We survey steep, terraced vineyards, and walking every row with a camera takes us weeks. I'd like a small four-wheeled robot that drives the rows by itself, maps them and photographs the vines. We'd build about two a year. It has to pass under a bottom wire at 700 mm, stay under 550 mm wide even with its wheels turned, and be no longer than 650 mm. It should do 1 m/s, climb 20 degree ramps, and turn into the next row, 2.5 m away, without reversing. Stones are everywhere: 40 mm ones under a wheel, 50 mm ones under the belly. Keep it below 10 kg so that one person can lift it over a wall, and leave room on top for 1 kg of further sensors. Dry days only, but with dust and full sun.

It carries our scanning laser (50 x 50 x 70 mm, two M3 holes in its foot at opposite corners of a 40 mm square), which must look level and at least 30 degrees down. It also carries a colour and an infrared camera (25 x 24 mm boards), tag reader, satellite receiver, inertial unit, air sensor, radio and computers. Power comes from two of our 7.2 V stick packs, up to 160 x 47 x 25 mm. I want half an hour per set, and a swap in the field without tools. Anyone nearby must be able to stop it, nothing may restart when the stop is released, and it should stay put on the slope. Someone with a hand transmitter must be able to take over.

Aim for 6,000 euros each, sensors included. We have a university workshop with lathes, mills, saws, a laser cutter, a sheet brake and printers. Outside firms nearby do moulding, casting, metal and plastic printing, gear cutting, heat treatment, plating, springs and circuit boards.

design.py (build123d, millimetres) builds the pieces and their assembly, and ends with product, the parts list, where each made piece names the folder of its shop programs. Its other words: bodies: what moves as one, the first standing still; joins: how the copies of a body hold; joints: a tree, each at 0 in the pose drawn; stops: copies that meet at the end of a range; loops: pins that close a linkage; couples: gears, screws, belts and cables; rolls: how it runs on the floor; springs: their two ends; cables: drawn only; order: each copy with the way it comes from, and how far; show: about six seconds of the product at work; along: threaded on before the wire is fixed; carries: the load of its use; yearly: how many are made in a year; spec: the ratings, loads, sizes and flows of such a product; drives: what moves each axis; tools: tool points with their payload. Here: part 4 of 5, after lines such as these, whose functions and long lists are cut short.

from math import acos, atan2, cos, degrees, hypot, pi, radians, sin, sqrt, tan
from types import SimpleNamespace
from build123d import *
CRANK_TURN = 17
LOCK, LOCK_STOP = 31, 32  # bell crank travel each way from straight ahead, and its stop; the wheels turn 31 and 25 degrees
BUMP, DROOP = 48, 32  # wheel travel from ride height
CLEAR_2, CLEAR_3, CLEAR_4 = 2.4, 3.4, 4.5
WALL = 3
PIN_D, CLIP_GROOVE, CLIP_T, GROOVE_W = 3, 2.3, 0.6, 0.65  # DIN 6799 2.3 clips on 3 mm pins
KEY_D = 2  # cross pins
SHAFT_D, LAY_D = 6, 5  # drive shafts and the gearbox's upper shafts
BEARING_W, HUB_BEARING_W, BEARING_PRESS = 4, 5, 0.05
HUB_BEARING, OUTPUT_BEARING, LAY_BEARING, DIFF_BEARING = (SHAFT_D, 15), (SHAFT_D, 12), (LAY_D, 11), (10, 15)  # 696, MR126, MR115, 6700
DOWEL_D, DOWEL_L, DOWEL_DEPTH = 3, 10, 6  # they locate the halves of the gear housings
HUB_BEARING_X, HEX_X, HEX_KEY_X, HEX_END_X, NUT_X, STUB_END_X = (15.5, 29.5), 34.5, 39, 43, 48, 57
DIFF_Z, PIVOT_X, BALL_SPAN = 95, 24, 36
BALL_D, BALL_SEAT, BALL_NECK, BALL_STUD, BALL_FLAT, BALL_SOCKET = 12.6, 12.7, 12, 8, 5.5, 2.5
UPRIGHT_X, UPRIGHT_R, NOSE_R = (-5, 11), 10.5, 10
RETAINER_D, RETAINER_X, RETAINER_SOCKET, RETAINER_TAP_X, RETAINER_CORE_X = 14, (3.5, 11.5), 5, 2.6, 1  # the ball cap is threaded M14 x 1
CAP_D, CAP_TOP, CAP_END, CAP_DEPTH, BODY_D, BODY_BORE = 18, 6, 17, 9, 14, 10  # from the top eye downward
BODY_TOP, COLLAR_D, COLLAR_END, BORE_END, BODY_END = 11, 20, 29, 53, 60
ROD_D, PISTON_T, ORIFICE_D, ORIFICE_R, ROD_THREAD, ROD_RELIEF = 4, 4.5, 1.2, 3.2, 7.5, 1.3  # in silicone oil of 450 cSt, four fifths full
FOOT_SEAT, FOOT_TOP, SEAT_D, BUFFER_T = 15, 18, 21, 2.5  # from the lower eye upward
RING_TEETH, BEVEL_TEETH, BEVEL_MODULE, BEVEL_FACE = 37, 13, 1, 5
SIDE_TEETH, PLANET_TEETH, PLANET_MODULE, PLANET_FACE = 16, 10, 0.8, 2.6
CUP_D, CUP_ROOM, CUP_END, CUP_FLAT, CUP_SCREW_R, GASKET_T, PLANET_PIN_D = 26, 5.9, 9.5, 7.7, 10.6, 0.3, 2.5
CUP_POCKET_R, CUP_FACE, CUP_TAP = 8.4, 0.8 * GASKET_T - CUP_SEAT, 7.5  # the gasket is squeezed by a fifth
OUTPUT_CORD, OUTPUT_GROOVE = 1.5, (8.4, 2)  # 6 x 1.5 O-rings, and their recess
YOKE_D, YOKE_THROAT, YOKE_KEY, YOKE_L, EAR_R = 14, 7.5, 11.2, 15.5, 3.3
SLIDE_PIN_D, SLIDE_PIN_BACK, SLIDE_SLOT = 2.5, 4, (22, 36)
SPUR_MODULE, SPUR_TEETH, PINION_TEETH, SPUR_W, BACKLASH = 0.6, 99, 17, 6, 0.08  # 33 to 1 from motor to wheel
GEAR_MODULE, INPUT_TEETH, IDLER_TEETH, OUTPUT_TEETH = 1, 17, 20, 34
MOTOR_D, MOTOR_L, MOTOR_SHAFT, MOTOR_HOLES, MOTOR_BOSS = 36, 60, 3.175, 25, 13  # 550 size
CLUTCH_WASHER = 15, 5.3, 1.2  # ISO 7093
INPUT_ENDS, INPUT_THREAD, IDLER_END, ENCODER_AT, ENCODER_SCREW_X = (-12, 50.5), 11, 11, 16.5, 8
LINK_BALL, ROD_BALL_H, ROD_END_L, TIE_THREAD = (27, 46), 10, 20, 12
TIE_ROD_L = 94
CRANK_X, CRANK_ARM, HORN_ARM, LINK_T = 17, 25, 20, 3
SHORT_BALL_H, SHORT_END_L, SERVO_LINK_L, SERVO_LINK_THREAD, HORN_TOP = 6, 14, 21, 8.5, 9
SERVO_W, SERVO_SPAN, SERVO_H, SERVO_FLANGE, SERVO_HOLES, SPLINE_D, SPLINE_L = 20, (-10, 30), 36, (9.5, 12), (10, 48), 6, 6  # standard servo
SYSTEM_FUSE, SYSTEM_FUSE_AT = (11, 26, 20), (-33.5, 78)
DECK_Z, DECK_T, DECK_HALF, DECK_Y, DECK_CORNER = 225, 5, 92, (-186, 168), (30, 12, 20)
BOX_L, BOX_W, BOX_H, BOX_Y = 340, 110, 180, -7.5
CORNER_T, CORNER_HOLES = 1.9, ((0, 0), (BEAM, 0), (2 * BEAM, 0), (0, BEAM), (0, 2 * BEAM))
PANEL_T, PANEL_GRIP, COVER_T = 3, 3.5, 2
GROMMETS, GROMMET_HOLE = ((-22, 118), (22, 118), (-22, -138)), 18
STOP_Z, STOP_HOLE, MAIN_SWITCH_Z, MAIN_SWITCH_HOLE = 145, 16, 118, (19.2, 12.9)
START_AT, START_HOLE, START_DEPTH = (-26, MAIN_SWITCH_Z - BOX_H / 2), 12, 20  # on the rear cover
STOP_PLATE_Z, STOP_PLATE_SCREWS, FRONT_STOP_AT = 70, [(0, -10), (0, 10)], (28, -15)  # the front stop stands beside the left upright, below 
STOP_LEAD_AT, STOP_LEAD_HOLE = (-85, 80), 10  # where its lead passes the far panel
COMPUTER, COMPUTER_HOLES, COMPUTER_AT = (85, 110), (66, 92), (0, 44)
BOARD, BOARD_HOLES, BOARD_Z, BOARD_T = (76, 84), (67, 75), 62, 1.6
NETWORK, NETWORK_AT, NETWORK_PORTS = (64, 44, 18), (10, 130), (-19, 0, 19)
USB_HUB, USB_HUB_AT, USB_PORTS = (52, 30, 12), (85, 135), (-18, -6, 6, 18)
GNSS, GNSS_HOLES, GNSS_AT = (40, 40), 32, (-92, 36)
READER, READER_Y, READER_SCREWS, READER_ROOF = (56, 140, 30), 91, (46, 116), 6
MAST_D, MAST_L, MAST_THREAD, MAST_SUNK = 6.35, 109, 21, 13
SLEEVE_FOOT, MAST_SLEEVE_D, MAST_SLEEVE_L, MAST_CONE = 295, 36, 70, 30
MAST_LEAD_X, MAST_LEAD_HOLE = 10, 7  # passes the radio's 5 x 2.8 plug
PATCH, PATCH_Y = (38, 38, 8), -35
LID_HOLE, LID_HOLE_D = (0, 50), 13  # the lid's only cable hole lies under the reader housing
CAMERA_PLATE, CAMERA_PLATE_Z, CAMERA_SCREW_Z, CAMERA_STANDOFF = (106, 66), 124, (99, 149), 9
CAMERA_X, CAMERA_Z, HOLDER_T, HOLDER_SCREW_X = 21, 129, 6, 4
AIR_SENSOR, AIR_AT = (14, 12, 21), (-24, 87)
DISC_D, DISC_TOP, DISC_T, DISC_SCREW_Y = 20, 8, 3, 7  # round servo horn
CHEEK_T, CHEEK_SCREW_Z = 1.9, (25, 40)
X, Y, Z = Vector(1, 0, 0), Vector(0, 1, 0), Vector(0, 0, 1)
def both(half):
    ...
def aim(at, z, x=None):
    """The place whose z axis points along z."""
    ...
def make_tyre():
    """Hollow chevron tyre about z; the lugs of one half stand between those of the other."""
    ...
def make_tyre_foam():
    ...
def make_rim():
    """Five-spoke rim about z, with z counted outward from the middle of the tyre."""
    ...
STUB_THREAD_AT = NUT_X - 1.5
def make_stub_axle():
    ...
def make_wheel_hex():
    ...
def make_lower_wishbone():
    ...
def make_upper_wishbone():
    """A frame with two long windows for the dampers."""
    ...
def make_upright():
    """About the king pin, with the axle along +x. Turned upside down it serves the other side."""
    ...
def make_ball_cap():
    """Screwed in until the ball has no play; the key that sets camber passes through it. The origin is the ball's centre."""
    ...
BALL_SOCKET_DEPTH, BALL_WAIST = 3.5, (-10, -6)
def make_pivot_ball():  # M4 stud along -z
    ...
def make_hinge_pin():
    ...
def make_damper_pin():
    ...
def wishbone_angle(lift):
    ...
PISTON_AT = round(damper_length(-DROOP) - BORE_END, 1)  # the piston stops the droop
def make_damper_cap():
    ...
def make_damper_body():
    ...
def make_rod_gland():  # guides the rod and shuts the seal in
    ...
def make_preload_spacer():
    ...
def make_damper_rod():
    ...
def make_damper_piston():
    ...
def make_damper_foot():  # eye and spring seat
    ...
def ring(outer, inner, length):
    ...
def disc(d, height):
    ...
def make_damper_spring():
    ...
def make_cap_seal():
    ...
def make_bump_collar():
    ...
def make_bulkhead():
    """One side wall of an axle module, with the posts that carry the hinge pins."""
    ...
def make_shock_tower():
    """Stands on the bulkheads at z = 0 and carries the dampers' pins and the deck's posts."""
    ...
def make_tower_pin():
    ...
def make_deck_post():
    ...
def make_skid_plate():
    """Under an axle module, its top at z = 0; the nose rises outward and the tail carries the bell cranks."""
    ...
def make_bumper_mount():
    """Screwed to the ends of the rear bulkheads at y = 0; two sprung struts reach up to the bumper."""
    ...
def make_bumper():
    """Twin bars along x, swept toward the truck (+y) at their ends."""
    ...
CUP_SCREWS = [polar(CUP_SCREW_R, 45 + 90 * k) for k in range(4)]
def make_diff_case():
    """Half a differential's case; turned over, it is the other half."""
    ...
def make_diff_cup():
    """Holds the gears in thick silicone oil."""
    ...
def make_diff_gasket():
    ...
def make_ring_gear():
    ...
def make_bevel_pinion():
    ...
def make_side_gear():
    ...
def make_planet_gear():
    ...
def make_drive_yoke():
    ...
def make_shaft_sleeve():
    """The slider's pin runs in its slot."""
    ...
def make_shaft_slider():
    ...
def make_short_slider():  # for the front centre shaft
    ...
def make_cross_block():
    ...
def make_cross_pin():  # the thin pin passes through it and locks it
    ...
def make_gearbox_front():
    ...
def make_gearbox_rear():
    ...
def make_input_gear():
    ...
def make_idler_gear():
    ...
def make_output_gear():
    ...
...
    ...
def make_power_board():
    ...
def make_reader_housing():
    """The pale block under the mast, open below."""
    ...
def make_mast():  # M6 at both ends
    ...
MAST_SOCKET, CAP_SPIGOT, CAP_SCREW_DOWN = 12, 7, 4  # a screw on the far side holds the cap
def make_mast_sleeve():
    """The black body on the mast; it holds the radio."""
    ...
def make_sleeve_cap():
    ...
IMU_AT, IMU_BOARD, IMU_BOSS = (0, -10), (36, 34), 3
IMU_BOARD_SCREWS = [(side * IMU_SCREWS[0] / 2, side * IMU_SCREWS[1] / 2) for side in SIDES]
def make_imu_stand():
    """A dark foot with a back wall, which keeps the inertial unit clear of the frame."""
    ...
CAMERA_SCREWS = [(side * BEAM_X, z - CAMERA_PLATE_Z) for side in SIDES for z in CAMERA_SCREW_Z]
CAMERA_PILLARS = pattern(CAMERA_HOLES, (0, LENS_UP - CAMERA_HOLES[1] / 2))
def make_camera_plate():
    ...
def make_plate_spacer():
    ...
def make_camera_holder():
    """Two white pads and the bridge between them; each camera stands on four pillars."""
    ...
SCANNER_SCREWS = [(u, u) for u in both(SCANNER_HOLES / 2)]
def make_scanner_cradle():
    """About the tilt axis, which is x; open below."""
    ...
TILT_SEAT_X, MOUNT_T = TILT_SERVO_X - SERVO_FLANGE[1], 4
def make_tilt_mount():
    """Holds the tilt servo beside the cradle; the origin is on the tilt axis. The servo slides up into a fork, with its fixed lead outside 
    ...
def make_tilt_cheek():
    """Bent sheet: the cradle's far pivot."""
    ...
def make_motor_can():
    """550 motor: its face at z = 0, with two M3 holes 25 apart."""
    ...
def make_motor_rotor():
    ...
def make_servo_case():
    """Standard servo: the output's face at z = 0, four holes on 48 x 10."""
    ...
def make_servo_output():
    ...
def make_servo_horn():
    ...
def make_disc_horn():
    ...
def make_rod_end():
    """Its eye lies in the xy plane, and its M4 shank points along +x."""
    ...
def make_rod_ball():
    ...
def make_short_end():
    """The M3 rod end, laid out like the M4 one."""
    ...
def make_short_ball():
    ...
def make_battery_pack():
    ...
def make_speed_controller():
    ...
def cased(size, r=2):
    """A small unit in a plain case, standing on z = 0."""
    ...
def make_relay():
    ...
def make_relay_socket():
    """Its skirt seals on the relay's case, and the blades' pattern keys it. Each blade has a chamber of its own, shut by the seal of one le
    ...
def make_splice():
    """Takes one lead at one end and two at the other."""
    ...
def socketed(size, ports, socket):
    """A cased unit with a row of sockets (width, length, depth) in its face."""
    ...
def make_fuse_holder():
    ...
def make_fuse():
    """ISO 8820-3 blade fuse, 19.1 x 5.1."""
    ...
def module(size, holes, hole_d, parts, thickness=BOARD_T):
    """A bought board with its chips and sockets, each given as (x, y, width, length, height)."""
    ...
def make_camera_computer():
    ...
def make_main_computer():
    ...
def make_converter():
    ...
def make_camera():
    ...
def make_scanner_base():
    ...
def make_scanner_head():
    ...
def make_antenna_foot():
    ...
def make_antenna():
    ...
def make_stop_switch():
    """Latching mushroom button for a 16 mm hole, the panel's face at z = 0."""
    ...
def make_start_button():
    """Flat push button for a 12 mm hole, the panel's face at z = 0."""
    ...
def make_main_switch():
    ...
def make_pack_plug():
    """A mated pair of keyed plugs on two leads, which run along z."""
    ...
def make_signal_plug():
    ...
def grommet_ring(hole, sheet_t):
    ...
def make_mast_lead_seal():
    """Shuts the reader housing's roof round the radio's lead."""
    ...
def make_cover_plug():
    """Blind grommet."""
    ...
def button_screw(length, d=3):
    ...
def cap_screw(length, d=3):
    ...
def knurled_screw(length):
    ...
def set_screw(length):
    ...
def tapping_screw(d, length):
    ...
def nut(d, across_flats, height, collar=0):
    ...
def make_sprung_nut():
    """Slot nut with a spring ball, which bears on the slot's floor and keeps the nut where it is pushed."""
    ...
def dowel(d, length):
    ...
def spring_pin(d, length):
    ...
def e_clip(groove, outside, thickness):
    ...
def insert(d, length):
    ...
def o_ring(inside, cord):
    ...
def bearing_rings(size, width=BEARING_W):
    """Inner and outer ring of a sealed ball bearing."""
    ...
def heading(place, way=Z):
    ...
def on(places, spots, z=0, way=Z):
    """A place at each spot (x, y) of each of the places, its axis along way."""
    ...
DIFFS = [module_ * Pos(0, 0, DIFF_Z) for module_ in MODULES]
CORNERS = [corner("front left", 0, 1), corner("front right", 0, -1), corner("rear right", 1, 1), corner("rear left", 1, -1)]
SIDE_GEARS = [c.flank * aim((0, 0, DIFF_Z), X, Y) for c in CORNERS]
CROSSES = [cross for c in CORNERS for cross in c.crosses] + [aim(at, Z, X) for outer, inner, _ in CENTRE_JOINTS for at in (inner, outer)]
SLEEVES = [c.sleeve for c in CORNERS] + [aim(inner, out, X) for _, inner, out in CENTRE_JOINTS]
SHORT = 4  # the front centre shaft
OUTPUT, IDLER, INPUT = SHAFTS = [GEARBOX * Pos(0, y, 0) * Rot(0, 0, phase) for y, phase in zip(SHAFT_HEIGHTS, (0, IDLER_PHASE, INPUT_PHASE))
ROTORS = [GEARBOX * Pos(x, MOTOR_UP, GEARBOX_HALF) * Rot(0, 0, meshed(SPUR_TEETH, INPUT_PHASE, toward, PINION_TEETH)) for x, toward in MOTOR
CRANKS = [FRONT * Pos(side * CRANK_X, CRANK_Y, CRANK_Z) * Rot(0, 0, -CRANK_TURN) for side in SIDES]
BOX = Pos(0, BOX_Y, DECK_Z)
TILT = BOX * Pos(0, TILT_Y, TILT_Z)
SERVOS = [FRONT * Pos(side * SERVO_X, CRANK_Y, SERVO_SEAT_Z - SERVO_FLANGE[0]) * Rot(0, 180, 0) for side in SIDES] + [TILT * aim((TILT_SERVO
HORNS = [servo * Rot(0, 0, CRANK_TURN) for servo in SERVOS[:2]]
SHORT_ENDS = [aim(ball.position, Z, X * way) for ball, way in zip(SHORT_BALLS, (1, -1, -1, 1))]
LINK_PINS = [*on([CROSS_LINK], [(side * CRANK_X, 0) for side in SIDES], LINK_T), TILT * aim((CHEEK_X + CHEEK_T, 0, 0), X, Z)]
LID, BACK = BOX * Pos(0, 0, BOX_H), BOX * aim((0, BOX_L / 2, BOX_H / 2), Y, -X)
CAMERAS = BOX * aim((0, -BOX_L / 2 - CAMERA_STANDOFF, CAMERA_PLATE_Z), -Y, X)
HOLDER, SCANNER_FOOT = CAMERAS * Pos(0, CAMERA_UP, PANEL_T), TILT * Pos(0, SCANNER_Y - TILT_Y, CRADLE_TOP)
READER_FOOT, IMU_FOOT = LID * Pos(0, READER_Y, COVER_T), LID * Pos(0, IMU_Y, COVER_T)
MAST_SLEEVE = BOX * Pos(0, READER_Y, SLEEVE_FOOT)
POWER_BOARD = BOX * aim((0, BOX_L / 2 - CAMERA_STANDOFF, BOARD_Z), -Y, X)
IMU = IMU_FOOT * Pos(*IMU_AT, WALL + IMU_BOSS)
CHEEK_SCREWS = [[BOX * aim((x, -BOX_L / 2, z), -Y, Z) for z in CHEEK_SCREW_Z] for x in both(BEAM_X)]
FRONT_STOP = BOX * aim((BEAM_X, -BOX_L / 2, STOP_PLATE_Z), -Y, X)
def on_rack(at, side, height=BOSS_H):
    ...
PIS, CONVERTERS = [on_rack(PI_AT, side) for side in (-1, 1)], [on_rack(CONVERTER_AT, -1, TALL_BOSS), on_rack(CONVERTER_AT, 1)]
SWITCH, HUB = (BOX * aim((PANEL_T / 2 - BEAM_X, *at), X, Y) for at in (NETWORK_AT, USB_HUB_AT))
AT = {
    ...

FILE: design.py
    "Stop switch": [BACK * Pos(0, STOP_Z - BOX_H / 2, COVER_T), FRONT_STOP * Pos(*FRONT_STOP_AT, CORNER_T)], "Stop nut": [BACK * Pos(0, STOP_Z - BOX_H / 2, -3), FRONT_STOP * Pos(*FRONT_STOP_AT, -3)], "Main switch": [BACK * Pos(0, MAIN_SWITCH_Z - BOX_H / 2, COVER_T)],
    "Start button": [BACK * Pos(*START_AT, COVER_T)], "Start nut": [BACK * Pos(*START_AT, -3)],
    "Power board": [POWER_BOARD], "Board screw": on([POWER_BOARD], pattern(BOARD_HOLES), -CAMERA_STANDOFF - COVER_T, -Z), "Board nut": on([POWER_BOARD], pattern(BOARD_HOLES), BOARD_T),
    "Plate spacer": [*on([CAMERAS], CAMERA_SCREWS, -CAMERA_STANDOFF), *on([POWER_BOARD], pattern(BOARD_HOLES), -CAMERA_STANDOFF)],
    "Board rack": [BOX], "Rack screw": on([BOX], RACK_HOLES, WALL), "Deck washer": on([BOX], RACK_HOLES, -DECK_T, -Z), "Rack nut": on([BOX], RACK_HOLES, -DECK_T - 0.5, -Z),
    "Network switch": [SWITCH], "USB hub": [HUB],
    "Main computer": [BOX * Pos(*COMPUTER_AT, COMPUTER_Z)], "Computer screw": on([BOX], pattern(COMPUTER_HOLES, COMPUTER_AT), COMPUTER_Z + BOARD_T),
    "Camera computer": PIS, "Logic converter": CONVERTERS[:1], "Servo converter": CONVERTERS[1:], "Satellite receiver": [on_rack(GNSS_AT, -1)],
    "Module screw": [*on(PIS, PI_SCREWS, BOARD_T), *on(CONVERTERS, CONVERTER_SCREWS, BOARD_T), *on([on_rack(GNSS_AT, -1)], GNSS_SCREWS, BOARD_T)],
    # On the lid
    "Reader housing": [READER_FOOT], "Tag reader": [READER_FOOT * Pos(0, 12, 0)], "Reader screw": on([READER_FOOT], pattern(READER_SCREWS), READER[2]),
    "Lid nut": on([LID], [*READER_HOLES, *IMU_HOLES], 0, -Z), "Patch antenna": [LID * Pos(0, PATCH_Y, COVER_T)], "Mast lead seal": [READER_FOOT * Pos(MAST_LEAD_X, 0, READER[2] - READER_ROOF)],
    "Mast": [READER_FOOT * Pos(0, 0, READER[2] - MAST_SUNK)], "Mast nut": [READER_FOOT * Pos(0, 0, READER[2]), READER_FOOT * aim((0, 0, READER[2] - READER_ROOF), -Z), *on([MAST_SLEEVE], [(0, 0)], MAST_SLEEVE_L - 5, -Z), *on([MAST_SLEEVE], [(0, 0)], 0, -Z)],
    "Mast sleeve": [MAST_SLEEVE], "Mast insert": [MAST_SLEEVE * Rot(180, 0, 0)], "Radio": [MAST_SLEEVE * Pos(0, 0, MAST_CONE + 2)], "Sleeve cap": [MAST_SLEEVE * Pos(0, 0, MAST_SLEEVE_L)],
    "Cap screw": [MAST_SLEEVE * aim((MAST_SLEEVE_D / 2, 0, MAST_SLEEVE_L - CAP_SCREW_DOWN), X)],
    "Antenna foot": [MAST_SLEEVE * Pos(0, 0, MAST_SLEEVE_L + 1.5)], "Antenna": [MAST_SLEEVE * Pos(0, 0, MAST_SLEEVE_L + 1.5)],
    "IMU stand": [IMU_FOOT], "Stand screw": on([LID], IMU_HOLES, COVER_T + WALL), "Inertial unit": [IMU], "IMU screw": on([IMU], IMU_BOARD_SCREWS, BOARD_T),
    # Sensors at the front
    "Camera plate": [CAMERAS], "Camera plate screw": on([CAMERAS], CAMERA_SCREWS, PANEL_T), "Camera holder": [HOLDER],
    "Holder screw": on([HOLDER], [(x, 0) for x in both(HOLDER_SCREW_X)], -PANEL_T, -Z),
    "Colour camera": [HOLDER * Pos(-CAMERA_X, 0, HOLDER_T)], "Infrared camera": [HOLDER * Pos(CAMERA_X, 0, HOLDER_T)],
    "Camera screw": on([HOLDER], [(x + u, v) for x in both(CAMERA_X) for u, v in CAMERA_PILLARS], HOLDER_T + 1),
    "Air sensor": [CAMERAS * Pos(AIR_AT[0], AIR_AT[1] - CAMERA_PLATE_Z, PANEL_T)],
    "Tilt mount": [TILT], "Mount screw": on(CHEEK_SCREWS[0], [(0, 0)], MOUNT_T), "Tilt cheek": [TILT], "Cheek screw": on(CHEEK_SCREWS[1], [(0, 0)], CHEEK_T),
    "Disc horn": SERVOS[2:], "Disc screw": on(SERVOS[2:], [(0, y) for y in both(DISC_SCREW_Y)], DISC_TOP + WALL),
    "Scanner cradle": [TILT], "Scanner base": [SCANNER_FOOT], "Scanner head": [SCANNER_FOOT], "Scanner screw": on([SCANNER_FOOT], SCANNER_SCREWS, -WALL, -Z),
}
for kind in ("Hub", "Output", "Diff", "Lay"):
    AT[f"{kind} bearing inner"] = AT[f"{kind} bearing outer"] = AT.pop(f"{kind} bearing")


def copies(name, piece):
    return [place * piece for place in AT[name]]


if __name__ == "__main__":
    hub_rings = bearing_rings(HUB_BEARING, HUB_BEARING_W)
    output_rings, diff_rings, lay_rings = (bearing_rings(size) for size in (OUTPUT_BEARING, DIFF_BEARING, LAY_BEARING))
    converter, camera = make_converter(), make_camera()
    assembly = Compound(children=[
        *copies("Tyre", make_tyre()),  # Tyre
        *copies("Tyre foam", make_tyre_foam()),  # Tyre foam
        *copies("Rim", make_rim()),  # Rim
        *copies("Stub axle", make_stub_axle()),  # Stub axle
        *copies("Wheel hex", make_wheel_hex()),  # Wheel hex
        *copies("Hex pin", spring_pin(KEY_D, 14)),  # Hex pin
        *copies("Wheel washer", ring(10, 5.3, 1)),  # Wheel washer
        *copies("Wheel nut", nut(5, 8, 4.7, 1.5)),  # Wheel nut
        *copies("Upright", make_upright()),  # Upright
        *copies("Ball cap", make_ball_cap()),  # Ball cap
        *copies("Lower wishbone", make_lower_wishbone()),  # Lower wishbone
        *copies("Upper wishbone", make_upper_wishbone()),  # Upper wishbone
        *copies("Pivot ball", make_pivot_ball()),  # Pivot ball
        *copies("Ball insert", insert(4, BALL_STUD)),  # Ball insert
        *copies("Hinge pin", make_hinge_pin()),  # Hinge pin
        *copies("Damper pin", make_damper_pin()),  # Damper pin
        *copies("Tower pin", make_tower_pin()),  # Tower pin
        *copies("Hinge clip", e_clip(CLIP_GROOVE, 6, CLIP_T)),  # Hinge clip
        *copies("Damper clip", e_clip(CLIP_GROOVE, 6, CLIP_T)),  # Damper clip
        *copies("Tower clip", e_clip(CLIP_GROOVE, 6, CLIP_T)),  # Tower clip
        *copies("Damper cap", make_damper_cap()),  # Damper cap
        *copies("Damper body", make_damper_body()),  # Damper body
        *copies("Preload spacer", make_preload_spacer()),  # Preload spacer
        *copies("Rod seal", o_ring(ROD_D, 1.5)),  # Rod seal
        *copies("Rod gland", make_rod_gland()),  # Rod gland
        *copies("Cap seal", make_cap_seal()),  # Cap seal
        *copies("Damper rod", make_damper_rod()),  # Damper rod
        *copies("Damper piston", make_damper_piston()),  # Damper piston
        *copies("Damper foot", make_damper_foot()),  # Damper foot
        *copies("Bump collar", make_bump_collar()),  # Bump collar
        *copies("Damper spring", make_damper_spring()),  # Damper spring
        *copies("Bulkhead", make_bulkhead()),  # Bulkhead

        *copies("Case screw", cap_screw(40)),  # Case screw
        *copies("Case nut", nut(3, 5.5, 2.4)),  # Case nut
        *copies("Shock tower", make_shock_tower()),  # Shock tower
        *copies("Tower screw", tapping_screw(2.9, 13)),  # Tower screw
        *copies("Skid plate", make_skid_plate()),  # Skid plate
        *copies("Skid screw", tapping_screw(2.9, 9.5)),  # Skid screw
        *copies("Bumper mount", make_bumper_mount()),  # Bumper mount
        *copies("Bumper", make_bumper()),  # Bumper
        *copies("Bumper screw", tapping_screw(2.9, 13)),  # Bumper screw
        *copies("Diff case", make_diff_case()),  # Diff case
        *copies("Case dowel", dowel(DOWEL_D, DOWEL_L)),  # Case dowel
        *copies("Diff cup", make_diff_cup()),  # Diff cup
        *copies("Ring gear", make_ring_gear()),  # Ring gear
        *copies("Bevel pinion", make_bevel_pinion()),  # Bevel pinion
        *copies("Side gear", make_side_gear()),  # Side gear
        *copies("Planet gear", make_planet_gear()),  # Planet gear
        *copies("Diff gasket", make_diff_gasket()),  # Diff gasket
        *copies("Diff screw", cap_screw(8, 2)),  # Diff screw
        *copies("Planet pin", dowel(PLANET_PIN_D, 24)),  # Planet pin
        *copies("Output seal", o_ring(SHAFT_D, OUTPUT_CORD)),  # Output seal
        *copies("Drive yoke", make_drive_yoke()),  # Drive yoke
        *copies("Yoke pin", spring_pin(KEY_D, 14)),  # Yoke pin
        *copies("Cross block", make_cross_block()),  # Cross block
        *copies("Cross pin", make_cross_pin()),  # Cross pin
        *copies("Lock pin", dowel(KEY_D, 14)),  # Lock pin
        *copies("Shaft sleeve", make_shaft_sleeve()),  # Shaft sleeve
        *copies("Shaft slider", make_shaft_slider()),  # Shaft slider
        *copies("Short slider", make_short_slider()),  # Short slider
        *copies("Slide pin", dowel(SLIDE_PIN_D, 10)),  # Slide pin
        *copies("Hub bearing inner", hub_rings[0]),  # Hub bearing inner
        *copies("Hub bearing outer", hub_rings[1]),  # Hub bearing outer
        *copies("Output bearing inner", output_rings[0]),  # Output bearing inner
        *copies("Output bearing outer", output_rings[1]),  # Output bearing outer
        *copies("Diff bearing inner", diff_rings[0]),  # Diff bearing inner
        *copies("Diff bearing outer", diff_rings[1]),  # Diff bearing outer
        *copies("Lay bearing inner", lay_rings[0]),  # Lay bearing inner
        *copies("Lay bearing outer", lay_rings[1]),  # Lay bearing outer
        *copies("Gearbox front", make_gearbox_front()),  # Gearbox front
        *copies("Gearbox rear", make_gearbox_rear()),  # Gearbox rear
        *copies("Gearbox dowel", dowel(DOWEL_D, DOWEL_L)),  # Gearbox dowel
        *copies("Output shaft", make_output_shaft()),  # Output shaft
        *copies("Idler shaft", make_idler_shaft()),  # Idler shaft
        *copies("Input shaft", make_input_shaft()),  # Input shaft
        *copies("Output gear", make_output_gear()),  # Output gear
        *copies("Idler gear", make_idler_gear()),  # Idler gear
        *copies("Input gear", make_input_gear()),  # Input gear
        *copies("Gear pin", spring_pin(KEY_D, 10)),  # Gear pin
        *copies("Gearbox screw", tapping_screw(2.9, 22)),  # Gearbox screw
        *copies("Plate screw", cap_screw(30)),  # Plate screw
        *copies("Motor plate", make_motor_plate()),  # Motor plate
        *copies("Gear cover", make_gear_cover()),  # Gear cover
        *copies("Cover screw", button_screw(6)),  # Cover screw
        *copies("Cover plug", make_cover_plug()),  # Cover plug
        *copies("Motor can", make_motor_can()),  # Motor can
        *copies("Motor rotor", make_motor_rotor()),  # Motor rotor
        *copies("Motor screw", button_screw(8)),  # Motor screw
        *copies("Motor pinion", make_motor_pinion()),  # Motor pinion
        *copies("Pinion screw", set_screw(4)),  # Pinion screw
        *copies("Clutch plate", make_clutch_plate()),  # Clutch plate
        *copies("Clutch pad", make_clutch_pad()),  # Clutch pad
        *copies("Spur gear", make_spur_gear()),  # Spur gear
        *copies("Clutch spring", make_clutch_spring()),  # Clutch spring
        *copies("Clutch washer", ring(*CLUTCH_WASHER)),  # Clutch washer
        *copies("Clutch nut", nut(5, 8, 4.7, 1.5)),  # Clutch nut
        *copies("Encoder magnet", disc(LAY_D, 2)),  # Encoder magnet
        *copies("Encoder", module((22, 14), [(x, 0) for x in both(ENCODER_SCREW_X)], CLEAR_2, [(0, 0, 5, 4, 1.2)])),  # Encoder
        *copies("Encoder screw", tapping_screw(2.2, 6.5)),  # Encoder screw
        *copies("Bell crank", make_bell_crank()),  # Bell crank
        *copies("Saver arm", make_saver_arm()),  # Saver arm
        *copies("Saver spring", make_saver_spring()),  # Saver spring
        *copies("Saver collar", make_saver_collar()),  # Saver collar
        *copies("Saver insert", insert(3, 4)),  # Saver insert
        *copies("Saver clip", e_clip(7, 14, 0.9)),  # Saver clip
        *copies("Crank post", make_crank_post()),  # Crank post
        *copies("Post screw", button_screw(14)),  # Post screw
        *copies("Post top screw", button_screw(8)),  # Post top screw
        *copies("Cross link", make_cross_link()),  # Cross link
        *copies("Servo link", make_servo_link()),  # Servo link
        *copies("Short end", make_short_end()),  # Short end
        *copies("Short ball", make_short_ball()),  # Short ball
        *copies("Short screw", button_screw(10)),  # Short screw
        *copies("Link pin", make_link_pin()),  # Link pin
        *copies("Link clip", e_clip(CLIP_GROOVE, 6, CLIP_T)),  # Link clip
        *copies("Servo case", make_servo_case()),  # Servo case
        *copies("Servo output", make_servo_output()),  # Servo output
        *copies("Servo horn", make_servo_horn()),  # Servo horn
        *copies("Servo screw", tapping_screw(2.9, 9.5)),  # Servo screw
        *copies("Horn screw", button_screw(8)),  # Horn screw
        *copies("Tie rod", make_tie_rod()),  # Tie rod
        *copies("Rod end", make_rod_end()),  # Rod end
        *copies("Rod ball", make_rod_ball()),  # Rod ball
        *copies("Link screw", button_screw(20)),  # Link screw
        *copies("Link nut", nut(3, 5.5, 2.4, 1.6)),  # Link nut
        *copies("Toe block", make_toe_block()),  # Toe block
        *copies("Toe insert", insert(3, 6)),  # Toe insert
        *copies("Toe screw", button_screw(16)),  # Toe screw
        *copies("Chassis", make_chassis()),  # Chassis
        *copies("Lower brace", make_lower_brace()),  # Lower brace
        *copies("Belly plate", make_belly_plate()),  # Belly plate
        *copies("Chassis screw", tapping_screw(2.9, 13)),  # Chassis screw
        *copies("Foot screw", tapping_screw(2.9, 9.5)),  # Foot screw
        *copies("Battery pack", make_battery_pack()),  # Battery pack
        *copies("Battery bar", make_battery_bar()),  # Battery bar
        *copies("Pack pad", make_pack_pad()),  # Pack pad
        *copies("Pack spacer", make_pack_spacer()),  # Pack spacer
        *copies("Bar insert", insert(3, 6)),  # Bar insert
        *copies("Bar screw", knurled_screw(8)),  # Bar screw
        *copies("Fuse holder", make_fuse_holder()),  # Fuse holder
        *copies("Fuse", make_fuse()),  # Fuse
        *copies("Fuse screw", tapping_screw(2.9, 9.5)),  # Fuse screw
        *copies("Speed controller", make_speed_controller()),  # Speed controller
        *copies("Controller screw", tapping_screw(2.9, 9.5)),  # Controller screw
        *copies("Relay", make_relay()),  # Relay
        *copies("Relay socket", make_relay_socket()),  # Relay socket
        *copies("Relay screw", tapping_screw(2.9, 9.5)),  # Relay screw
        *copies("Splice", make_splice()),  # Splice
        *copies("System fuse", cased(SYSTEM_FUSE)),  # System fuse
        *copies("Receiver", cased((36, 24, 14))),  # Receiver
        *copies("Pack plug", make_pack_plug()),  # Pack plug
        *copies("Signal plug", make_signal_plug()),  # Signal plug
        *copies("Deck", make_deck()),  # Deck
        *copies("Deck bracket", make_deck_bracket()),  # Deck bracket
        *copies("Deck post", make_deck_post()),  # Deck post
        *copies("Deck post screw", button_screw(10, 4)),  # Deck post screw
        *copies("Socket screw", button_screw(16)),  # Socket screw
        *copies("Grommet", grommet_ring(GROMMET_HOLE, DECK_T)),  # Grommet
        *copies("Deck washer", ring(7, 3.2, 0.5)),  # Deck washer
        *copies("Deck screw", button_screw(12)),  # Deck screw
        *copies("Long bar", make_long_bar()),  # Long bar
        *copies("Cross bar", make_cross_bar()),  # Cross bar
        *copies("Upright bar", make_upright_bar()),  # Upright bar
        *copies("Corner plate", make_corner_plate()),  # Corner plate
        *copies("Corner screw", button_screw(6)),  # Corner screw
        *copies("End screw", button_screw(8)),  # End screw
        *copies("Slot nut", nut(3, 5.5, 2.4)),  # Slot nut
        *copies("Sprung nut", make_sprung_nut()),  # Sprung nut
        *copies("Window panel", make_window_panel()),  # Window panel
        *copies("Far panel", make_far_panel()),  # Far panel
        *copies("Lid", make_lid()),  # Lid
        *copies("Lid grommet", grommet_ring(LID_HOLE_D, COVER_T)),  # Lid grommet
        *copies("Lid screw", button_screw(6)),  # Lid screw
        *copies("Rear cover", make_rear_cover()),  # Rear cover
        *copies("Rear screw", button_screw(6)),  # Rear screw
        *copies("Stop switch", make_stop_switch()),  # Stop switch
        *copies("Stop nut", nut(STOP_HOLE, 19, 3)),  # Stop nut
        *copies("Stop plate", make_stop_plate()),  # Stop plate
        *copies("Stop plate screw", button_screw(6)),  # Stop plate screw
        *copies("Panel grommet", grommet_ring(STOP_LEAD_HOLE, PANEL_T)),  # Panel grommet
        *copies("Start button", make_start_button()),  # Start button
        *copies("Start nut", nut(START_HOLE, 14, 3)),  # Start nut
        *copies("Main switch", make_main_switch()),  # Main switch
        *copies("Power board", make_power_board()),  # Power board
        *copies("Board screw", button_screw(16)),  # Board screw
        *copies("Board nut", nut(3, 5.5, 2.4)),  # Board nut
        *copies("Plate spacer", make_plate_spacer()),  # Plate spacer
        *copies("Board rack", make_board_rack()),  # Board rack
        *copies("Rack screw", button_screw(14)),  # Rack screw
        *copies("Rack nut", nut(3, 5.5, 2.4, 1.6)),  # Rack nut
        *copies("Main computer", make_main_computer()),  # Main computer
        *copies("Computer screw", tapping_screw(2.9, 9.5)),  # Computer screw
        *copies("Camera computer", make_camera_computer()),  # Camera computer
        *copies("Network switch", socketed(NETWORK, NETWORK_PORTS, (11.7, 8.5, 12))),  # Network switch
        *copies("USB hub", socketed(USB_HUB, USB_PORTS, (5.1, 12.5, 9))),  # USB hub
        *copies("Logic converter", converter),  # Logic converter
        *copies("Servo converter", converter),  # Servo converter
        *copies("Satellite receiver", module(GNSS, GNSS_SCREWS, CLEAR_2, [(0, 0, 16, 12, 2.5), (-12, 14, 7, 7, 9), (10, -15, 10, 6, 6)])),  # Satellite receiver
        *copies("Module screw", tapping_screw(2.2, 6.5)),  # Module screw
        *copies("Reader housing", make_reader_housing()),  # Reader housing
        *copies("Mast lead seal", make_mast_lead_seal()),  # Mast lead seal
        *copies("Tag reader", cased((34, 76, 12))),  # Tag reader
        *copies("Reader screw", cap_screw(35)),  # Reader screw
        *copies("Lid nut", nut(3, 5.5, 2.4)),  # Lid nut
        *copies("Patch antenna", cased(PATCH, 6)),  # Patch antenna
        *copies("Mast", make_mast()),  # Mast
        *copies("Mast nut", nut(6, 10, 5.2)),  # Mast nut
        *copies("Mast sleeve", make_mast_sleeve()),  # Mast sleeve
        *copies("Mast insert", insert(6, MAST_SOCKET)),  # Mast insert
        *copies("Radio", cased((10, 24, 22))),  # Radio
        *copies("Sleeve cap", make_sleeve_cap()),  # Sleeve cap
        *copies("Cap screw", tapping_screw(2.2, 6.5)),  # Cap screw
        *copies("Antenna foot", make_antenna_foot()),  # Antenna foot
        *copies("Antenna", make_antenna()),  # Antenna
        *copies("IMU stand", make_imu_stand()),  # IMU stand
        *copies("Stand screw", button_screw(8)),  # Stand screw
        *copies("Inertial unit", module(IMU_BOARD, IMU_BOARD_SCREWS, CLEAR_2, [(0, -2, 12, 12, 3), (-6, 13, 18, 5, 10), (12, -6, 5, 12, 8)])),  # Inertial unit
        *copies("IMU screw", tapping_screw(2.2, 6.5)),  # IMU screw
        *copies("Camera plate", make_camera_plate()),  # Camera plate
        *copies("Camera plate screw", button_screw(16)),  # Camera plate screw
        *copies("Camera holder", make_camera_holder()),  # Camera holder
        *copies("Holder screw", tapping_screw(2.2, 9.5)),  # Holder screw
        *copies("Colour camera", camera),  # Colour camera
        *copies("Infrared camera", camera),  # Infrared camera
        *copies("Camera screw", tapping_screw(1.8, 5)),  # Camera screw
        *copies("Air sensor", cased((AIR_SENSOR[0], AIR_SENSOR[2], AIR_SENSOR[1]), 1)),  # Air sensor
        *copies("Tilt mount", make_tilt_mount()),  # Tilt mount
        *copies("Mount screw", button_screw(8)),  # Mount screw
        *copies("Tilt cheek", make_tilt_cheek()),  # Tilt cheek
        *copies("Cheek screw", button_screw(6)),  # Cheek screw
        *copies("Disc horn", make_disc_horn()),  # Disc horn
        *copies("Disc screw", button_screw(6)),  # Disc screw
        *copies("Scanner cradle", make_scanner_cradle()),  # Scanner cradle
        *copies("Scanner base", make_scanner_base()),  # Scanner base
        *copies("Scanner head", make_scanner_head()),  # Scanner head
        *copies("Scanner screw", button_screw(8)),  # Scanner screw
    ])


# ======================================================================== The product's pieces
def made(material, finish, **more):
    return dict(material=material, finish=finish, **more)


def printed(finish="black plastic"):
    return made("PA12", finish)


def standard(name):
    """Screws, nuts and washers are stainless, for work out of doors."""
    bright = name.startswith(("ISO", "TAPPING")) and not name.startswith("ISO2338")
    return dict(bought=name, **(dict(finish="stainless steel") if bright else {}))


def unit(name, material, finish, grams, **more):
    return dict(bought=name, material=material, finish=finish, grams=grams, **more)


def bearing(size, grams):
    return unit(f"ball bearing {size}", "bearing steel 100Cr6", "steel", grams)


def between(start, end):
    return {"from": start, "to": end}


def tapped(d, start, end, pitch=None, male=False):
    return dict(male=male, d=d, pitch=pitch or {3: 0.5, 4: 0.7, 5: 0.8, 6: 1}[d], **between(start, end))


def threaded(d, start, end, pitch=None):
    return tapped(d, (0, 0, start), (0, 0, end), pitch, male=True)


# 42CrMo4 is bar that is sold quenched and tempered; blackened pieces are oiled.
PIECES = {
    # Wheels
    "Tyre": unit("chevron tyre 150 x 84 for a 3.2 inch rim", "rubber NR", "#1c1c1e rubber", 215),
    "Tyre foam": unit("tyre insert 135 x 78", "foam", "dark grey foam", 20),
    "Rim": printed("silver paint"),
    "Stub axle": made("alloy steel 42CrMo4", "zinc steel"),
    "Wheel hex": made("aluminium 6061-T6", "aluminium"),
    "Hex pin": unit("spring pin ISO 8752 2x14", "spring steel", "blackened steel", 0.2),
    "Wheel washer": standard("ISO7089 M5"),
    "Wheel nut": standard("ISO7040 M5"),
    # Suspension
    "Upright": printed(),
    "Ball cap": made("acetal (POM)", "black plastic"),
    "Lower wishbone": printed(),
    "Upper wishbone": printed(),
    "Pivot ball": made("alloy steel 42CrMo4", "zinc steel"),
    "Ball insert": standard("INSERT M4x8"),
    "Hinge pin": made("hardened shaft steel", "nickel"),
    "Damper pin": made("hardened shaft steel", "nickel"),
    "Tower pin": made("hardened shaft steel", "nickel"),
    "Hinge clip": standard("DIN6799 2.3"),
    "Damper clip": standard("DIN6799 2.3"),
    "Tower clip": standard("DIN6799 2.3"),
    "Damper cap": made("acetal (POM)", "black plastic"),
    "Damper body": made("aluminium 6061-T6", "black anodised"),
    "Preload spacer": made("acetal (POM)", "white plastic"),
    "Rod seal": standard("ORING 4x1.5"),
    "Rod gland": made("brass C360", "brass"),
    "Cap seal": made("rubber NBR", "black rubber"),
    "Damper rod": made("hardened shaft steel", "chrome"),
    "Damper piston": made("brass C360", "brass"),
    "Damper foot": made("acetal (POM)", "black plastic"),
    "Bump collar": made("rubber NBR", "black rubber"),
    "Damper spring": made("spring steel", "#c8202c paint"),
    # Axle modules
    "Bulkhead": printed(),
    "Case screw": standard("ISO4762 M3x40"),
    "Case nut": standard("ISO4032 M3"),
    "Shock tower": printed(),
    "Tower screw": standard("TAPPING 2.9x13"),
    "Skid plate": printed(),
    "Skid screw": standard("TAPPING 2.9x9.5"),
    "Bumper mount": printed(),
    "Bumper": printed("dark grey plastic"),
    "Bumper screw": standard("TAPPING 2.9x13"),
    # Differentials and shafts
    "Diff case": printed(),
    "Case dowel": standard("ISO2338 3x10"),
    "Diff cup": made("aluminium 6061-T6", "aluminium"),
    "Ring gear": unit("spare ring gear for a 1:10 truck differential, module 1, 37 teeth, hardened", "steel C45", "steel", 31),
    "Bevel pinion": unit("spare bevel pinion for a 1:10 truck differential, module 1, 13 teeth, on a 6 mm shaft, hardened", "steel C45", "steel", 9.5),
    "Side gear": unit("spare side gear for a 1:10 truck differential, module 0.8, 16 teeth, on a 6 mm shaft, hardened", "steel C45", "steel", 6.5),
    "Planet gear": unit("spare planet gear for a 1:10 truck differential, module 0.8, 10 teeth, hardened", "steel C45", "steel", 0.7),
    "Diff gasket": made("rubber NBR", "black rubber"),
    "Diff screw": standard("ISO4762 M2x8"),
    "Planet pin": unit("hardened dowel ISO 8734 2.5x24", "bearing steel 100Cr6", "steel", 0.9),
    "Output seal": standard("ORING 6x1.5"),
    "Drive yoke": made("alloy steel 42CrMo4", "blackened steel"),
    "Yoke pin": unit("spring pin ISO 8752 2x14", "spring steel", "blackened steel", 0.2),
    "Cross block": made("steel C45", "blackened steel"),
    "Cross pin": made("alloy steel 42CrMo4", "blackened steel"),
    "Lock pin": unit("hardened dowel ISO 8734 2x14", "bearing steel 100Cr6", "steel", 0.35),
    "Shaft sleeve": made("alloy steel 42CrMo4", "blackened steel"),
    "Shaft slider": made("alloy steel 42CrMo4", "blackened steel"),
    "Short slider": made("alloy steel 42CrMo4", "blackened steel"),
    "Slide pin": unit("hardened dowel ISO 8734 2.5x10", "bearing steel 100Cr6", "steel", 0.4),
    "Hub bearing inner": bearing("696-2RS 6x15x5", 1.2),
    "Hub bearing outer": bearing("696-2RS 6x15x5", 2.7),
    "Output bearing inner": bearing("MR126-2RS 6x12x4", 0.6),
    "Output bearing outer": bearing("MR126-2RS 6x12x4", 1.2),
    "Diff bearing inner": bearing("6700-2RS 10x15x4", 0.7),
    "Diff bearing outer": bearing("6700-2RS 10x15x4", 1.3),
    "Lay bearing inner": bearing("MR115-2RS 5x11x4", 0.5),
    "Lay bearing outer": bearing("MR115-2RS 5x11x4", 1.1),
    # Gearbox
    "Gearbox front": printed(),
    "Gearbox rear": printed(),
    "Gearbox dowel": standard("ISO2338 3x10"),
    "Output shaft": made("alloy steel 42CrMo4", "blackened steel"),
    "Idler shaft": made("hardened shaft steel", "steel"),
    "Input shaft": made("hardened shaft steel", "steel"),
    "Output gear": made("case-hardening steel 16MnCr5", "blackened steel"),
    "Idler gear": made("case-hardening steel 16MnCr5", "blackened steel"),
    "Input gear": made("case-hardening steel 16MnCr5", "blackened steel"),
    "Gear pin": unit("spring pin ISO 8752 2x10", "spring steel", "blackened steel", 0.15),
    "Gearbox screw": standard("TAPPING 2.9x22"),
    "Plate screw": standard("ISO4762 M3x30"),
    "Motor plate": made("aluminium 6061-T6", "aluminium"),
    "Gear cover": printed(),
    "Cover screw": standard("ISO7380 M3x6"),
    "Cover plug": unit("blind grommet for a 13 mm hole", "rubber EPDM", "black rubber", 0.9),
    "Motor can": unit("brushed DC motor 550 size 14.4 V 3 A 40 W, slow-wound for 7000 rpm", "mild steel S235", "#6f9fd8 paint", 165, threads=[tapped(3, (0, y, 0), (0, y, -6.5)) for y in both(MOTOR_HOLES / 2)]),
    "Motor rotor": unit("brushed DC motor 550 size 14.4 V 3 A 40 W, slow-wound for 7000 rpm", "mild steel S235", "steel", 85),
    "Motor screw": standard("ISO7380 M3x8"),
    "Motor pinion": made("steel C45", "blackened steel"),
    "Pinion screw": standard("ISO4026 M3x4"),
    "Clutch plate": made("stainless spring steel 301", "stainless steel"),
    "Clutch pad": made("phenolic laminate", "brown plastic"),
    "Spur gear": made("acetal (POM)", "black plastic"),
    "Clutch spring": made("spring steel", "zinc steel"),
    "Clutch washer": unit("large washer ISO 7093 M5", "stainless steel 304", "stainless steel", 1.5),
    "Clutch nut": standard("ISO7040 M5"),
    "Encoder magnet": unit("encoder magnet 5 x 2, magnetised across", "NdFeB", "nickel", 0.3),
    "Encoder": unit("magnetic encoder board 5 V (AS5600)", "FR4", "green plastic", 2),
    "Encoder screw": standard("TAPPING 2.2x6.5"),
    # Steering
    "Bell crank": printed(),
    "Saver arm": printed(),
    "Saver spring": made("spring steel", "zinc steel"),
    "Saver collar": printed(),
    "Saver insert": standard("INSERT M3x4"),
    "Saver clip": standard("DIN6799 7"),
    "Crank post": made("stainless steel 303", "stainless steel"),
    "Post screw": standard("ISO7380 M3x14"),
    "Post top screw": standard("ISO7380 M3x8"),
    "Cross link": made("aluminium 5052-H32", "black anodised"),
    "Servo link": made("stainless steel 304", "stainless steel"),
    "Short end": unit("short rod end M3 with 3 mm hollow ball", "PA6", "black plastic", 0.4, threads=[tapped(3, (SHORT_END_L, 0, 0), (SHORT_END_L - 8, 0, 0))]),
    "Short ball": unit("short rod end M3 with 3 mm hollow ball", "stainless steel 304", "stainless steel", 0.5),
    "Short screw": standard("ISO7380 M3x10"),
    "Link pin": made("stainless steel 303", "stainless steel"),
    "Link clip": standard("DIN6799 2.3"),
    "Servo case": unit("standard servo 6 V 1 A with metal gears and potentiometer, 0.8 N m", "ABS", "black plastic", 50),
    "Servo output": unit("standard servo 6 V 1 A with metal gears and potentiometer, 0.8 N m", "brass C360", "brass", 5, threads=[tapped(3, (0, 0, SPLINE_L), (0, 0, SPLINE_L - 7))]),
    "Servo horn": unit("servo horn, 25 teeth, 20 mm arm with an M3 hole", "aluminium 6061-T6", "black anodised", 3, threads=[tapped(3, (0, HORN_ARM, HORN_TOP), (0, HORN_ARM, HORN_TOP - LINK_T))]),
    "Servo screw": standard("TAPPING 2.9x9.5"),
    "Horn screw": standard("ISO7380 M3x8"),
    "Tie rod": made("stainless steel 304", "stainless steel"),
    "Rod end": unit("rod end M4 with 3 mm hollow ball", "PA6", "black plastic", 0.8, threads=[tapped(4, (ROD_END_L, 0, 0), (ROD_END_L - 10, 0, 0))]),
    "Rod ball": unit("rod end M4 with 3 mm hollow ball", "stainless steel 304", "stainless steel", 1.6),
    "Link screw": standard("ISO7380 M3x20"),
    "Link nut": standard("ISO10511 M3"),
    "Toe block": printed(),
    "Toe insert": standard("INSERT M3x6"),
    "Toe screw": standard("ISO7380 M3x16"),
    # Chassis
    "Chassis": printed(),
    "Lower brace": printed(),
    "Belly plate": printed(),
    "Chassis screw": standard("TAPPING 2.9x13"),
    "Foot screw": standard("TAPPING 2.9x9.5"),
    "Battery pack": unit("NiMH stick pack 7.2 V 5000 mAh with keyed plug", "ABS", "#8fc4e8 plastic", 420),
    "Battery bar": printed(),
    "Pack pad": made("foam", "dark grey foam"),
    "Pack spacer": printed(),
    "Bar insert": standard("INSERT M3x6"),
    "Bar screw": unit("knurled screw DIN 653 M3x8", "stainless steel 303", "stainless steel", 2.5, threads=[threaded(3, 0, -8)]),
    "Fuse holder": unit("blade fuse holder 32 V 40 A with clips", "PA6", "black plastic", 9),
    "Fuse": unit("blade fuse ATO 30 A", "PA6", "green plastic", 1.5),
    "Fuse screw": standard("TAPPING 2.9x9.5"),
    "Speed controller": unit("speed controller for two brushed motors 16.8 V 30 A, with brake, current limit, stall cut-off and finned sink", "ABS", "dark grey plastic", 125),
    "Controller screw": standard("TAPPING 2.9x9.5"),
    "Relay": unit("sealed changeover micro relay ISO 7588, 12 V coil, 35 A make and 25 A break contact", "ABS", "black plastic", 18),
    "Relay socket": unit("sealed socket IP67 for a micro relay ISO 7588, 35 A, with wire seals and blind plug", "PA6", "dark grey plastic", 11),
    "Relay screw": standard("TAPPING 2.9x9.5"),
    "Splice": unit("crimp splice 4 to 10 mm2 in adhesive heat-shrink sleeve", "copper", "black plastic", 4),
    "System fuse": unit("in-line holder with splash cap and mini blade fuse 32 V 7.5 A", "PA6", "black plastic", 8),
    "Receiver": unit("radio override receiver 6 V with pulse switch", "ABS", "black plastic", 14),
    "Pack plug": unit("keyed plug pair, 2 poles, 60 A", "PA6", "#d8402e plastic", 7),
    "Signal plug": unit("keyed plug pair, 4 poles", "PA6", "white plastic", 4),
    # Deck and box
    "Deck": made("acrylic", "clear"),
    "Deck bracket": made("aluminium 5052-H32", "aluminium"),
    "Deck post": made("aluminium 6061-T6", "black anodised"),
    "Deck post screw": standard("ISO7380 M4x10"),
    "Socket screw": standard("ISO7380 M3x16"),
    "Grommet": unit("cable grommet 14 x 18 x 5", "rubber EPDM", "black rubber", 1.2),
    "Deck washer": standard("ISO7089 M3"),
    "Deck screw": standard("ISO7380 M3x12"),
    "Long bar": made("aluminium 6063-T6", "aluminium"),
    "Cross bar": made("aluminium 6063-T6", "aluminium"),
    "Upright bar": made("aluminium 6063-T6", "aluminium"),
    "Corner plate": made("aluminium 5052-H32", "#3a3c44 anodised"),
    "Corner screw": standard("ISO7380 M3x6"),
    "End screw": standard("ISO7380 M3x8"),
    "Slot nut": standard("ISO4032 M3"),
    "Sprung nut": unit("slot nut M3 with spring ball, for 15 x 15 extrusion", "stainless steel 304", "stainless steel", 0.8, threads=[tapped(3, (0, 0, 2.4), (0, 0, 0))]),
    "Window panel": made("acrylic", "white plastic"),
    "Far panel": made("acrylic", "white plastic"),
    "Lid": made("ASA", "white plastic"),
    "Lid grommet": unit("cable grommet 9 x 13 x 2", "rubber EPDM", "black rubber", 0.6),
    "Lid screw": standard("ISO7380 M3x6"),
    "Rear cover": made("ASA", "white plastic"),
    "Rear screw": standard("ISO7380 M3x6"),
    "Stop switch": unit("latching stop switch 16 mm, 24 V 3 A, opens", "PC", "red plastic", 16, threads=[dict(male=True, d=STOP_HOLE, pitch=1, **between((0, 0, 0), (0, 0, -10)))]),
    "Stop nut": unit("panel nut M16 x 1", "brass C360", "nickel", 2, threads=[tapped(STOP_HOLE, (0, 0, 0), (0, 0, 3), 1)]),
    "Stop plate": made("aluminium 5052-H32", "dark grey anodised"),
    "Stop plate screw": standard("ISO7380 M3x6"),
    "Panel grommet": unit("cable grommet 6 x 10 x 3", "rubber EPDM", "black rubber", 0.5),
    "Start button": unit("sealed push button 12 mm, 24 V 1 A, closes while pressed", "PC", "green plastic", 5, threads=[threaded(START_HOLE, 0, -10, 0.75)]),
    "Start nut": unit("panel nut M12 x 0.75", "brass C360", "nickel", 1.4, threads=[tapped(START_HOLE, (0, 0, 0), (0, 0, 3), 0.75)]),
    "Main switch": standard("SWITCH rocker"),
    "Power board": made("FR4", "green plastic"),
    "Board screw": standard("ISO7380 M3x16"),
    "Board nut": standard("ISO4032 M3"),
    "Plate spacer": made("acetal (POM)", "black plastic"),
    "Board rack": printed("dark grey plastic"),
    "Rack screw": standard("ISO7380 M3x14"),
    "Rack nut": standard("ISO10511 M3"),
    "Main computer": unit("quad-core computer with microcontroller, 6 to 15 V 5 W, with heat sink (UDOO Quad)", "FR4", "#1d2a44 plastic", 135),
    "Computer screw": standard("TAPPING 2.9x9.5"),
    "Camera computer": unit("single-board computer 5 V 2 W (Raspberry Pi B+)", "FR4", "#12753c plastic", 45),
    "Network switch": unit("Ethernet switch, 3 ports, 5 V 0.2 A", "ABS", "dark grey plastic", 35),
    "USB hub": unit("powered USB hub, 3 ports, 5 V 1.5 A", "ABS", "dark grey plastic", 18),
    "Logic converter": unit("step-down converter 18 V to 5 V 5 A", "FR4", "#19c8ec plastic", 18),
    "Servo converter": unit("step-down converter 18 V to 6 V 5 A", "FR4", "#19c8ec plastic", 18),
    "Satellite receiver": unit("satellite receiver board 5 V 0.1 A", "FR4", "#12753c plastic", 12),
    "Module screw": standard("TAPPING 2.2x6.5"),
    # On the lid
    "Reader housing": printed("white plastic"),
    "Mast lead seal": unit("slit cable bush for a 3 mm lead in a 7 mm hole", "rubber EPDM", "light grey rubber", 0.3),
    "Tag reader": unit("UHF tag reader 5 V 0.6 A USB with antenna", "ABS", "dark grey plastic", 45),
    "Reader screw": standard("ISO4762 M3x35"),
    "Lid nut": standard("ISO4032 M3"),
    "Patch antenna": unit("satellite patch antenna, active 3 V", "ASA", "white plastic", 35),
    "Mast": made("alloy steel 42CrMo4", "zinc steel"),
    "Mast nut": standard("ISO4032 M6"),
    "Mast sleeve": printed("#2a2c32 plastic"),
    "Mast insert": standard("INSERT M6x12"),
    "Radio": unit("wireless link module 5 V 0.3 A USB", "ABS", "black plastic", 9),
    "Sleeve cap": printed("light grey plastic"),
    "Cap screw": standard("TAPPING 2.2x6.5"),
    "Antenna foot": unit("stub antenna 2.4 GHz with M6 bulkhead foot", "brass C360", "nickel", 6, threads=[dict(male=True, d=6, pitch=1, **between((0, 0, 0), (0, 0, -12)))]),
    "Antenna": unit("stub antenna 2.4 GHz with M6 bulkhead foot", "ASA", "#d8281e plastic", 7),
    "IMU stand": printed("#3c4250 plastic"),
    "Stand screw": standard("ISO7380 M3x8"),
    "Inertial unit": unit("inertial unit with compass 5 V 0.05 A", "FR4", "#d83a34 plastic", 9),
    "IMU screw": standard("TAPPING 2.2x6.5"),
    # Sensors at the front
    "Camera plate": made("acrylic", "black plastic"),
    "Camera plate screw": standard("ISO7380 M3x16"),
    "Camera holder": printed("white plastic"),
    "Holder screw": standard("TAPPING 2.2x9.5"),
    "Colour camera": unit("colour camera board 3.3 V 0.25 A (Raspberry Pi Camera)", "FR4", "#7d7a3a plastic", 3),
    "Infrared camera": unit("infrared camera board 3.3 V 0.25 A (Raspberry Pi NoIR)", "FR4", "#6a4a2c plastic", 3),
    "Camera screw": standard("TAPPING 1.8x5"),
    "Air sensor": unit("air temperature and humidity sensor 5 V", "ABS", "#c8321e plastic", 4),
    "Tilt mount": printed(),
    "Mount screw": standard("ISO7380 M3x8"),
    "Tilt cheek": made("aluminium 5052-H32", "dark grey anodised"),
    "Cheek screw": standard("ISO7380 M3x6"),
    "Disc horn": unit("round servo horn 20 mm, 25 teeth, M3 holes 14 apart", "aluminium 6061-T6", "black anodised", 3, threads=[tapped(3, (0, y, DISC_TOP), (0, y, DISC_TOP - DISC_T)) for y in both(DISC_SCREW_Y)]),
    "Disc screw": standard("ISO7380 M3x6"),
    "Scanner cradle": printed(),
    "Scanner base": unit("scanning laser 5 V 0.5 A USB, 240 degrees (Hokuyo URG-04LX-UG01)", "PC", "#2e3238 plastic", 115, threads=[tapped(3, (x, y, 0), (x, y, 6)) for x, y in SCANNER_SCREWS]),
    "Scanner head": unit("scanning laser 5 V 0.5 A USB, 240 degrees (Hokuyo URG-04LX-UG01)", "PC", "#24121c plastic", 45),
    "Scanner screw": standard("ISO7380 M3x8"),
}
THREADS = {
    "Stub axle": [threaded(5, STUB_END_X, STUB_THREAD_AT + 2)],
    "Upright": [tapped(RETAINER_D, (UPRIGHT_X[1], 0, z), (RETAINER_TAP_X, 0, z), 1) for z in both(BALL_SPAN / 2)],
    "Ball cap": [threaded(RETAINER_D, *RETAINER_X, 1)],
    "Pivot ball": [threaded(4, -BALL_NECK - BALL_STUD, BALL_WAIST[0])],
    "Damper cap": [tapped(BODY_D, (0, 0, -CAP_END), (0, 0, -BODY_TOP + 1), 1)],
    "Damper body": [threaded(BODY_D, -BODY_TOP, -CAP_END + 1.5, 1)],
    "Damper rod": [threaded(3, FOOT_TOP - ROD_THREAD, FOOT_TOP - ROD_RELIEF), threaded(3, PISTON_AT + PISTON_T, PISTON_AT + ROD_RELIEF)],
    "Damper piston": [tapped(3, (0, 0, PISTON_AT), (0, 0, PISTON_AT + PISTON_T))],
    "Damper foot": [tapped(3, (0, 0, FOOT_TOP), (0, 0, FOOT_TOP - ROD_THREAD - 1))],
    "Diff cup": [tapped(2, (x, y, CUP_FACE), (x, y, CUP_FACE + CUP_TAP - 1.5), 0.4) for x, y in CUP_SCREWS],
    "Input shaft": [threaded(5, INPUT_ENDS[1], INPUT_ENDS[1] - INPUT_THREAD)],
    "Tie rod": [threaded(4, end, end - way * TIE_THREAD) for way, end in zip((-1, 1), both(TIE_ROD_L / 2))],
    "Servo link": [threaded(3, end, end - way * SERVO_LINK_THREAD) for way, end in zip((-1, 1), both(SERVO_LINK_L / 2))],
    "Mast": [threaded(6, 0, MAST_THREAD - 1.5), threaded(6, MAST_L, MAST_L - MAST_THREAD + 1.5)],
}
for name, piece in PIECES.items():
    if "bought" not in piece:
        piece["folder"] = name.lower().replace(" ", "_")
    if name in THREADS:
        piece["threads"] = THREADS[name]


# ======================================================================== What moves
BODIES, JOINTS, LOOPS, COUPLES, STOPS, SPRINGS = {"chassis": []}, [], [], [], [], []


def ids(name, *numbers):
    """The names of a piece's copies, counted from 0; all of them if no number is given."""
    return [f"{name}-{k + 1}" for k in numbers or range(len(AT[name]))]


def each(k, *names):
    return [f"{name}-{k + 1}" for name in names]


def of(k, count):
    return range(k * count, (k + 1) * count)


def xyz(vector):
    return [round(v, 5) + 0.0 for v in Vector(vector)]


def joint(name, parent, members, place, way=Z, kind="hinge", **more):
    """A body, and the joint of the same name that carries it, at a place and along one of its directions."""
    BODIES[name] = members
    JOINTS.append(dict(name=name, type=kind, on=parent, moves=name, at=xyz(place.position), axis=xyz(heading(place, way)), **more))


def loop(first, second, place, way=Z, **more):
    LOOPS.append(dict(between=[first, second], at=xyz(place.position), axis=xyz(heading(place, way)), **more))


def mesh(follower, driver, ratio, wheels):
    COUPLES.append(dict(follows=follower, drive=driver, ratio=ratio, between=wheels))


def slider_of(k):
    """The piece and the number of the slider in a sliding shaft."""
    return ("Short slider", 0) if k == SHORT else ("Shaft slider", min(k, SHORT))


def sliding_shaft(name, k, driver, driven):
    """Two cross joints with a sleeve and slider between them."""
    inner, outer = of(k, 2)
    joint(f"{name} inner cross", driver, each(inner, "Cross block", "Cross pin", "Lock pin"), CROSSES[inner])
    joint(f"{name} sleeve", f"{name} inner cross", each(k, "Shaft sleeve"), CROSSES[inner], X)
    joint(f"{name} slider", f"{name} sleeve", [*ids(*slider_of(k)), *ids("Slide pin", k)], SLEEVES[k], kind="slide")
    joint(f"{name} outer cross", f"{name} slider", each(outer, "Cross block", "Cross pin", "Lock pin"), CROSSES[outer], X)
    near_ear, far_ear = (CROSSES[outer] * Pos(0, 0, z) for z in both(YOKE_D / 2 - 2))
    for ear, way, kind in ((near_ear, Z, "hinge"), (far_ear, X, "slot")):
        loop(f"{name} outer cross", driven, ear, way, type=kind, along=xyz(heading(ear)))


# ---- Gearbox; turning the drive forward moves the robot forward
joint("drive", "chassis", [*each(0, "Output shaft", "Output gear", "Gear pin"), *ids("Output bearing inner"), *ids("Drive yoke", 8, 10), *ids("Yoke pin", 8, 10)], OUTPUT, -Z)
joint("idler", "chassis", [*each(0, "Idler shaft", "Idler gear"), *ids("Gear pin", 1), *ids("Lay bearing inner", 0, 1)], IDLER, -Z)
joint("spur", "chassis", [*each(0, "Input shaft", "Input gear", "Spur gear", "Clutch spring", "Clutch washer", "Clutch nut", "Encoder magnet"), *ids("Clutch plate"), *ids("Clutch pad"),
                          *ids("Gear pin", 2), *ids("Lay bearing inner", 2, 3, 4), *ids("Lay bearing outer", 4)], INPUT, -Z)
mesh("idler", "drive", -OUTPUT_TEETH / IDLER_TEETH, each(0, "Idler gear", "Output gear"))
mesh("spur", "idler", -IDLER_TEETH / INPUT_TEETH, each(0, "Input gear", "Idler gear"))
for k, hand in enumerate(("left", "right")):
    joint(f"{hand} rotor", "chassis", each(k, "Motor rotor", "Motor pinion", "Pinion screw"), ROTORS[k], -Z)
    mesh(f"{hand} rotor", "spur", -SPUR_TEETH / PINION_TEETH, [f"Motor pinion-{k + 1}", "Spur gear-1"])

# ---- Differentials
for a, end in enumerate(("front", "rear")):
    pair, carrier, across_truck = of(a, 2), f"{end} carrier", Pos(DIFFS[a].position)
    joint(carrier, "chassis", [*each(a, "Diff cup", "Ring gear", "Diff gasket", "Planet pin"), *ids("Diff screw", *range(4 * a, 4 * a + 4)), *ids("Diff bearing inner", *pair), *ids("Output seal", *pair)], across_truck, X)
    joint(f"{end} pinion", "chassis", [*each(a, "Bevel pinion"), *ids("Hub bearing inner", *of(4 + a, 2)), *each(9 + 2 * a, "Drive yoke", "Yoke pin")], across_truck, Y)
    sliding_shaft(f"{end} centre shaft", 4 + a, "drive", f"{end} pinion")
    mesh(carrier, f"{end} pinion", BEVEL_TEETH / RING_TEETH, each(a, "Ring gear", "Bevel pinion"))
    for k in pair:
        joint(f"{CORNERS[k].name} side gear", carrier, [*each(k, "Side gear"), *each(2 * k, "Drive yoke", "Yoke pin")], SIDE_GEARS[k])
        joint(f"{end} planet {k % 2 + 1}", carrier, each(k, "Planet gear"), AT["Planet gear"][k])
        mesh(f"{end} planet {k % 2 + 1}", f"{CORNERS[pair[0]].name} side gear", -SIDE_TEETH / PLANET_TEETH, [f"Planet gear-{k + 1}", f"Side gear-{pair[0] + 1}"])
    mesh(f"{CORNERS[pair[1]].name} side gear", f"{end} planet 1", -PLANET_TEETH / SIDE_TEETH, [f"Side gear-{pair[1] + 1}", f"Planet gear-{pair[0] + 1}"])

# ---- Steering: each servo and its bell crank form a parallelogram, and so do the two cranks
STEER_RANGE = [CRANK_TURN - LOCK, CRANK_TURN + LOCK]
for k, hand in enumerate(("left", "right")):
    horn, crank, link = ("steering", "right servo")[k], f"{hand} bell crank", f"{hand} servo link"
    near, far = of(k, 2)
    joint(horn, "chassis", [*each(k, "Servo output", "Servo horn", "Horn screw"), *each(far, "Short ball", "Short screw")], HORNS[k], -Z, range=STEER_RANGE)
    joint(crank, "chassis", [*each(k, "Bell crank", "Saver arm", "Saver insert", "Saver spring", "Saver collar", "Saver clip"), *each(near, "Short ball", "Short screw")], CRANKS[k], range=STEER_RANGE)
    joint(link, crank, [*each(k, "Servo link"), *ids("Short end", near, far)], SHORT_ENDS[near], X, "ball")
    loop(link, horn, SHORT_ENDS[far], type="ball")
joint("cross link", "left bell crank", ["Cross link-1", *ids("Link pin", 0, 1), *ids("Link clip", 0, 1), *ids("Rod ball", 0, 2), *ids("Link screw", 4, 5), *ids("Link nut", 4, 5)], LINK_PINS[0])
loop("cross link", "right bell crank", LINK_PINS[1])

# ---- The four corners
TRAVEL = [round(wishbone_angle(lift), 1) for lift in (-DROOP, BUMP)]
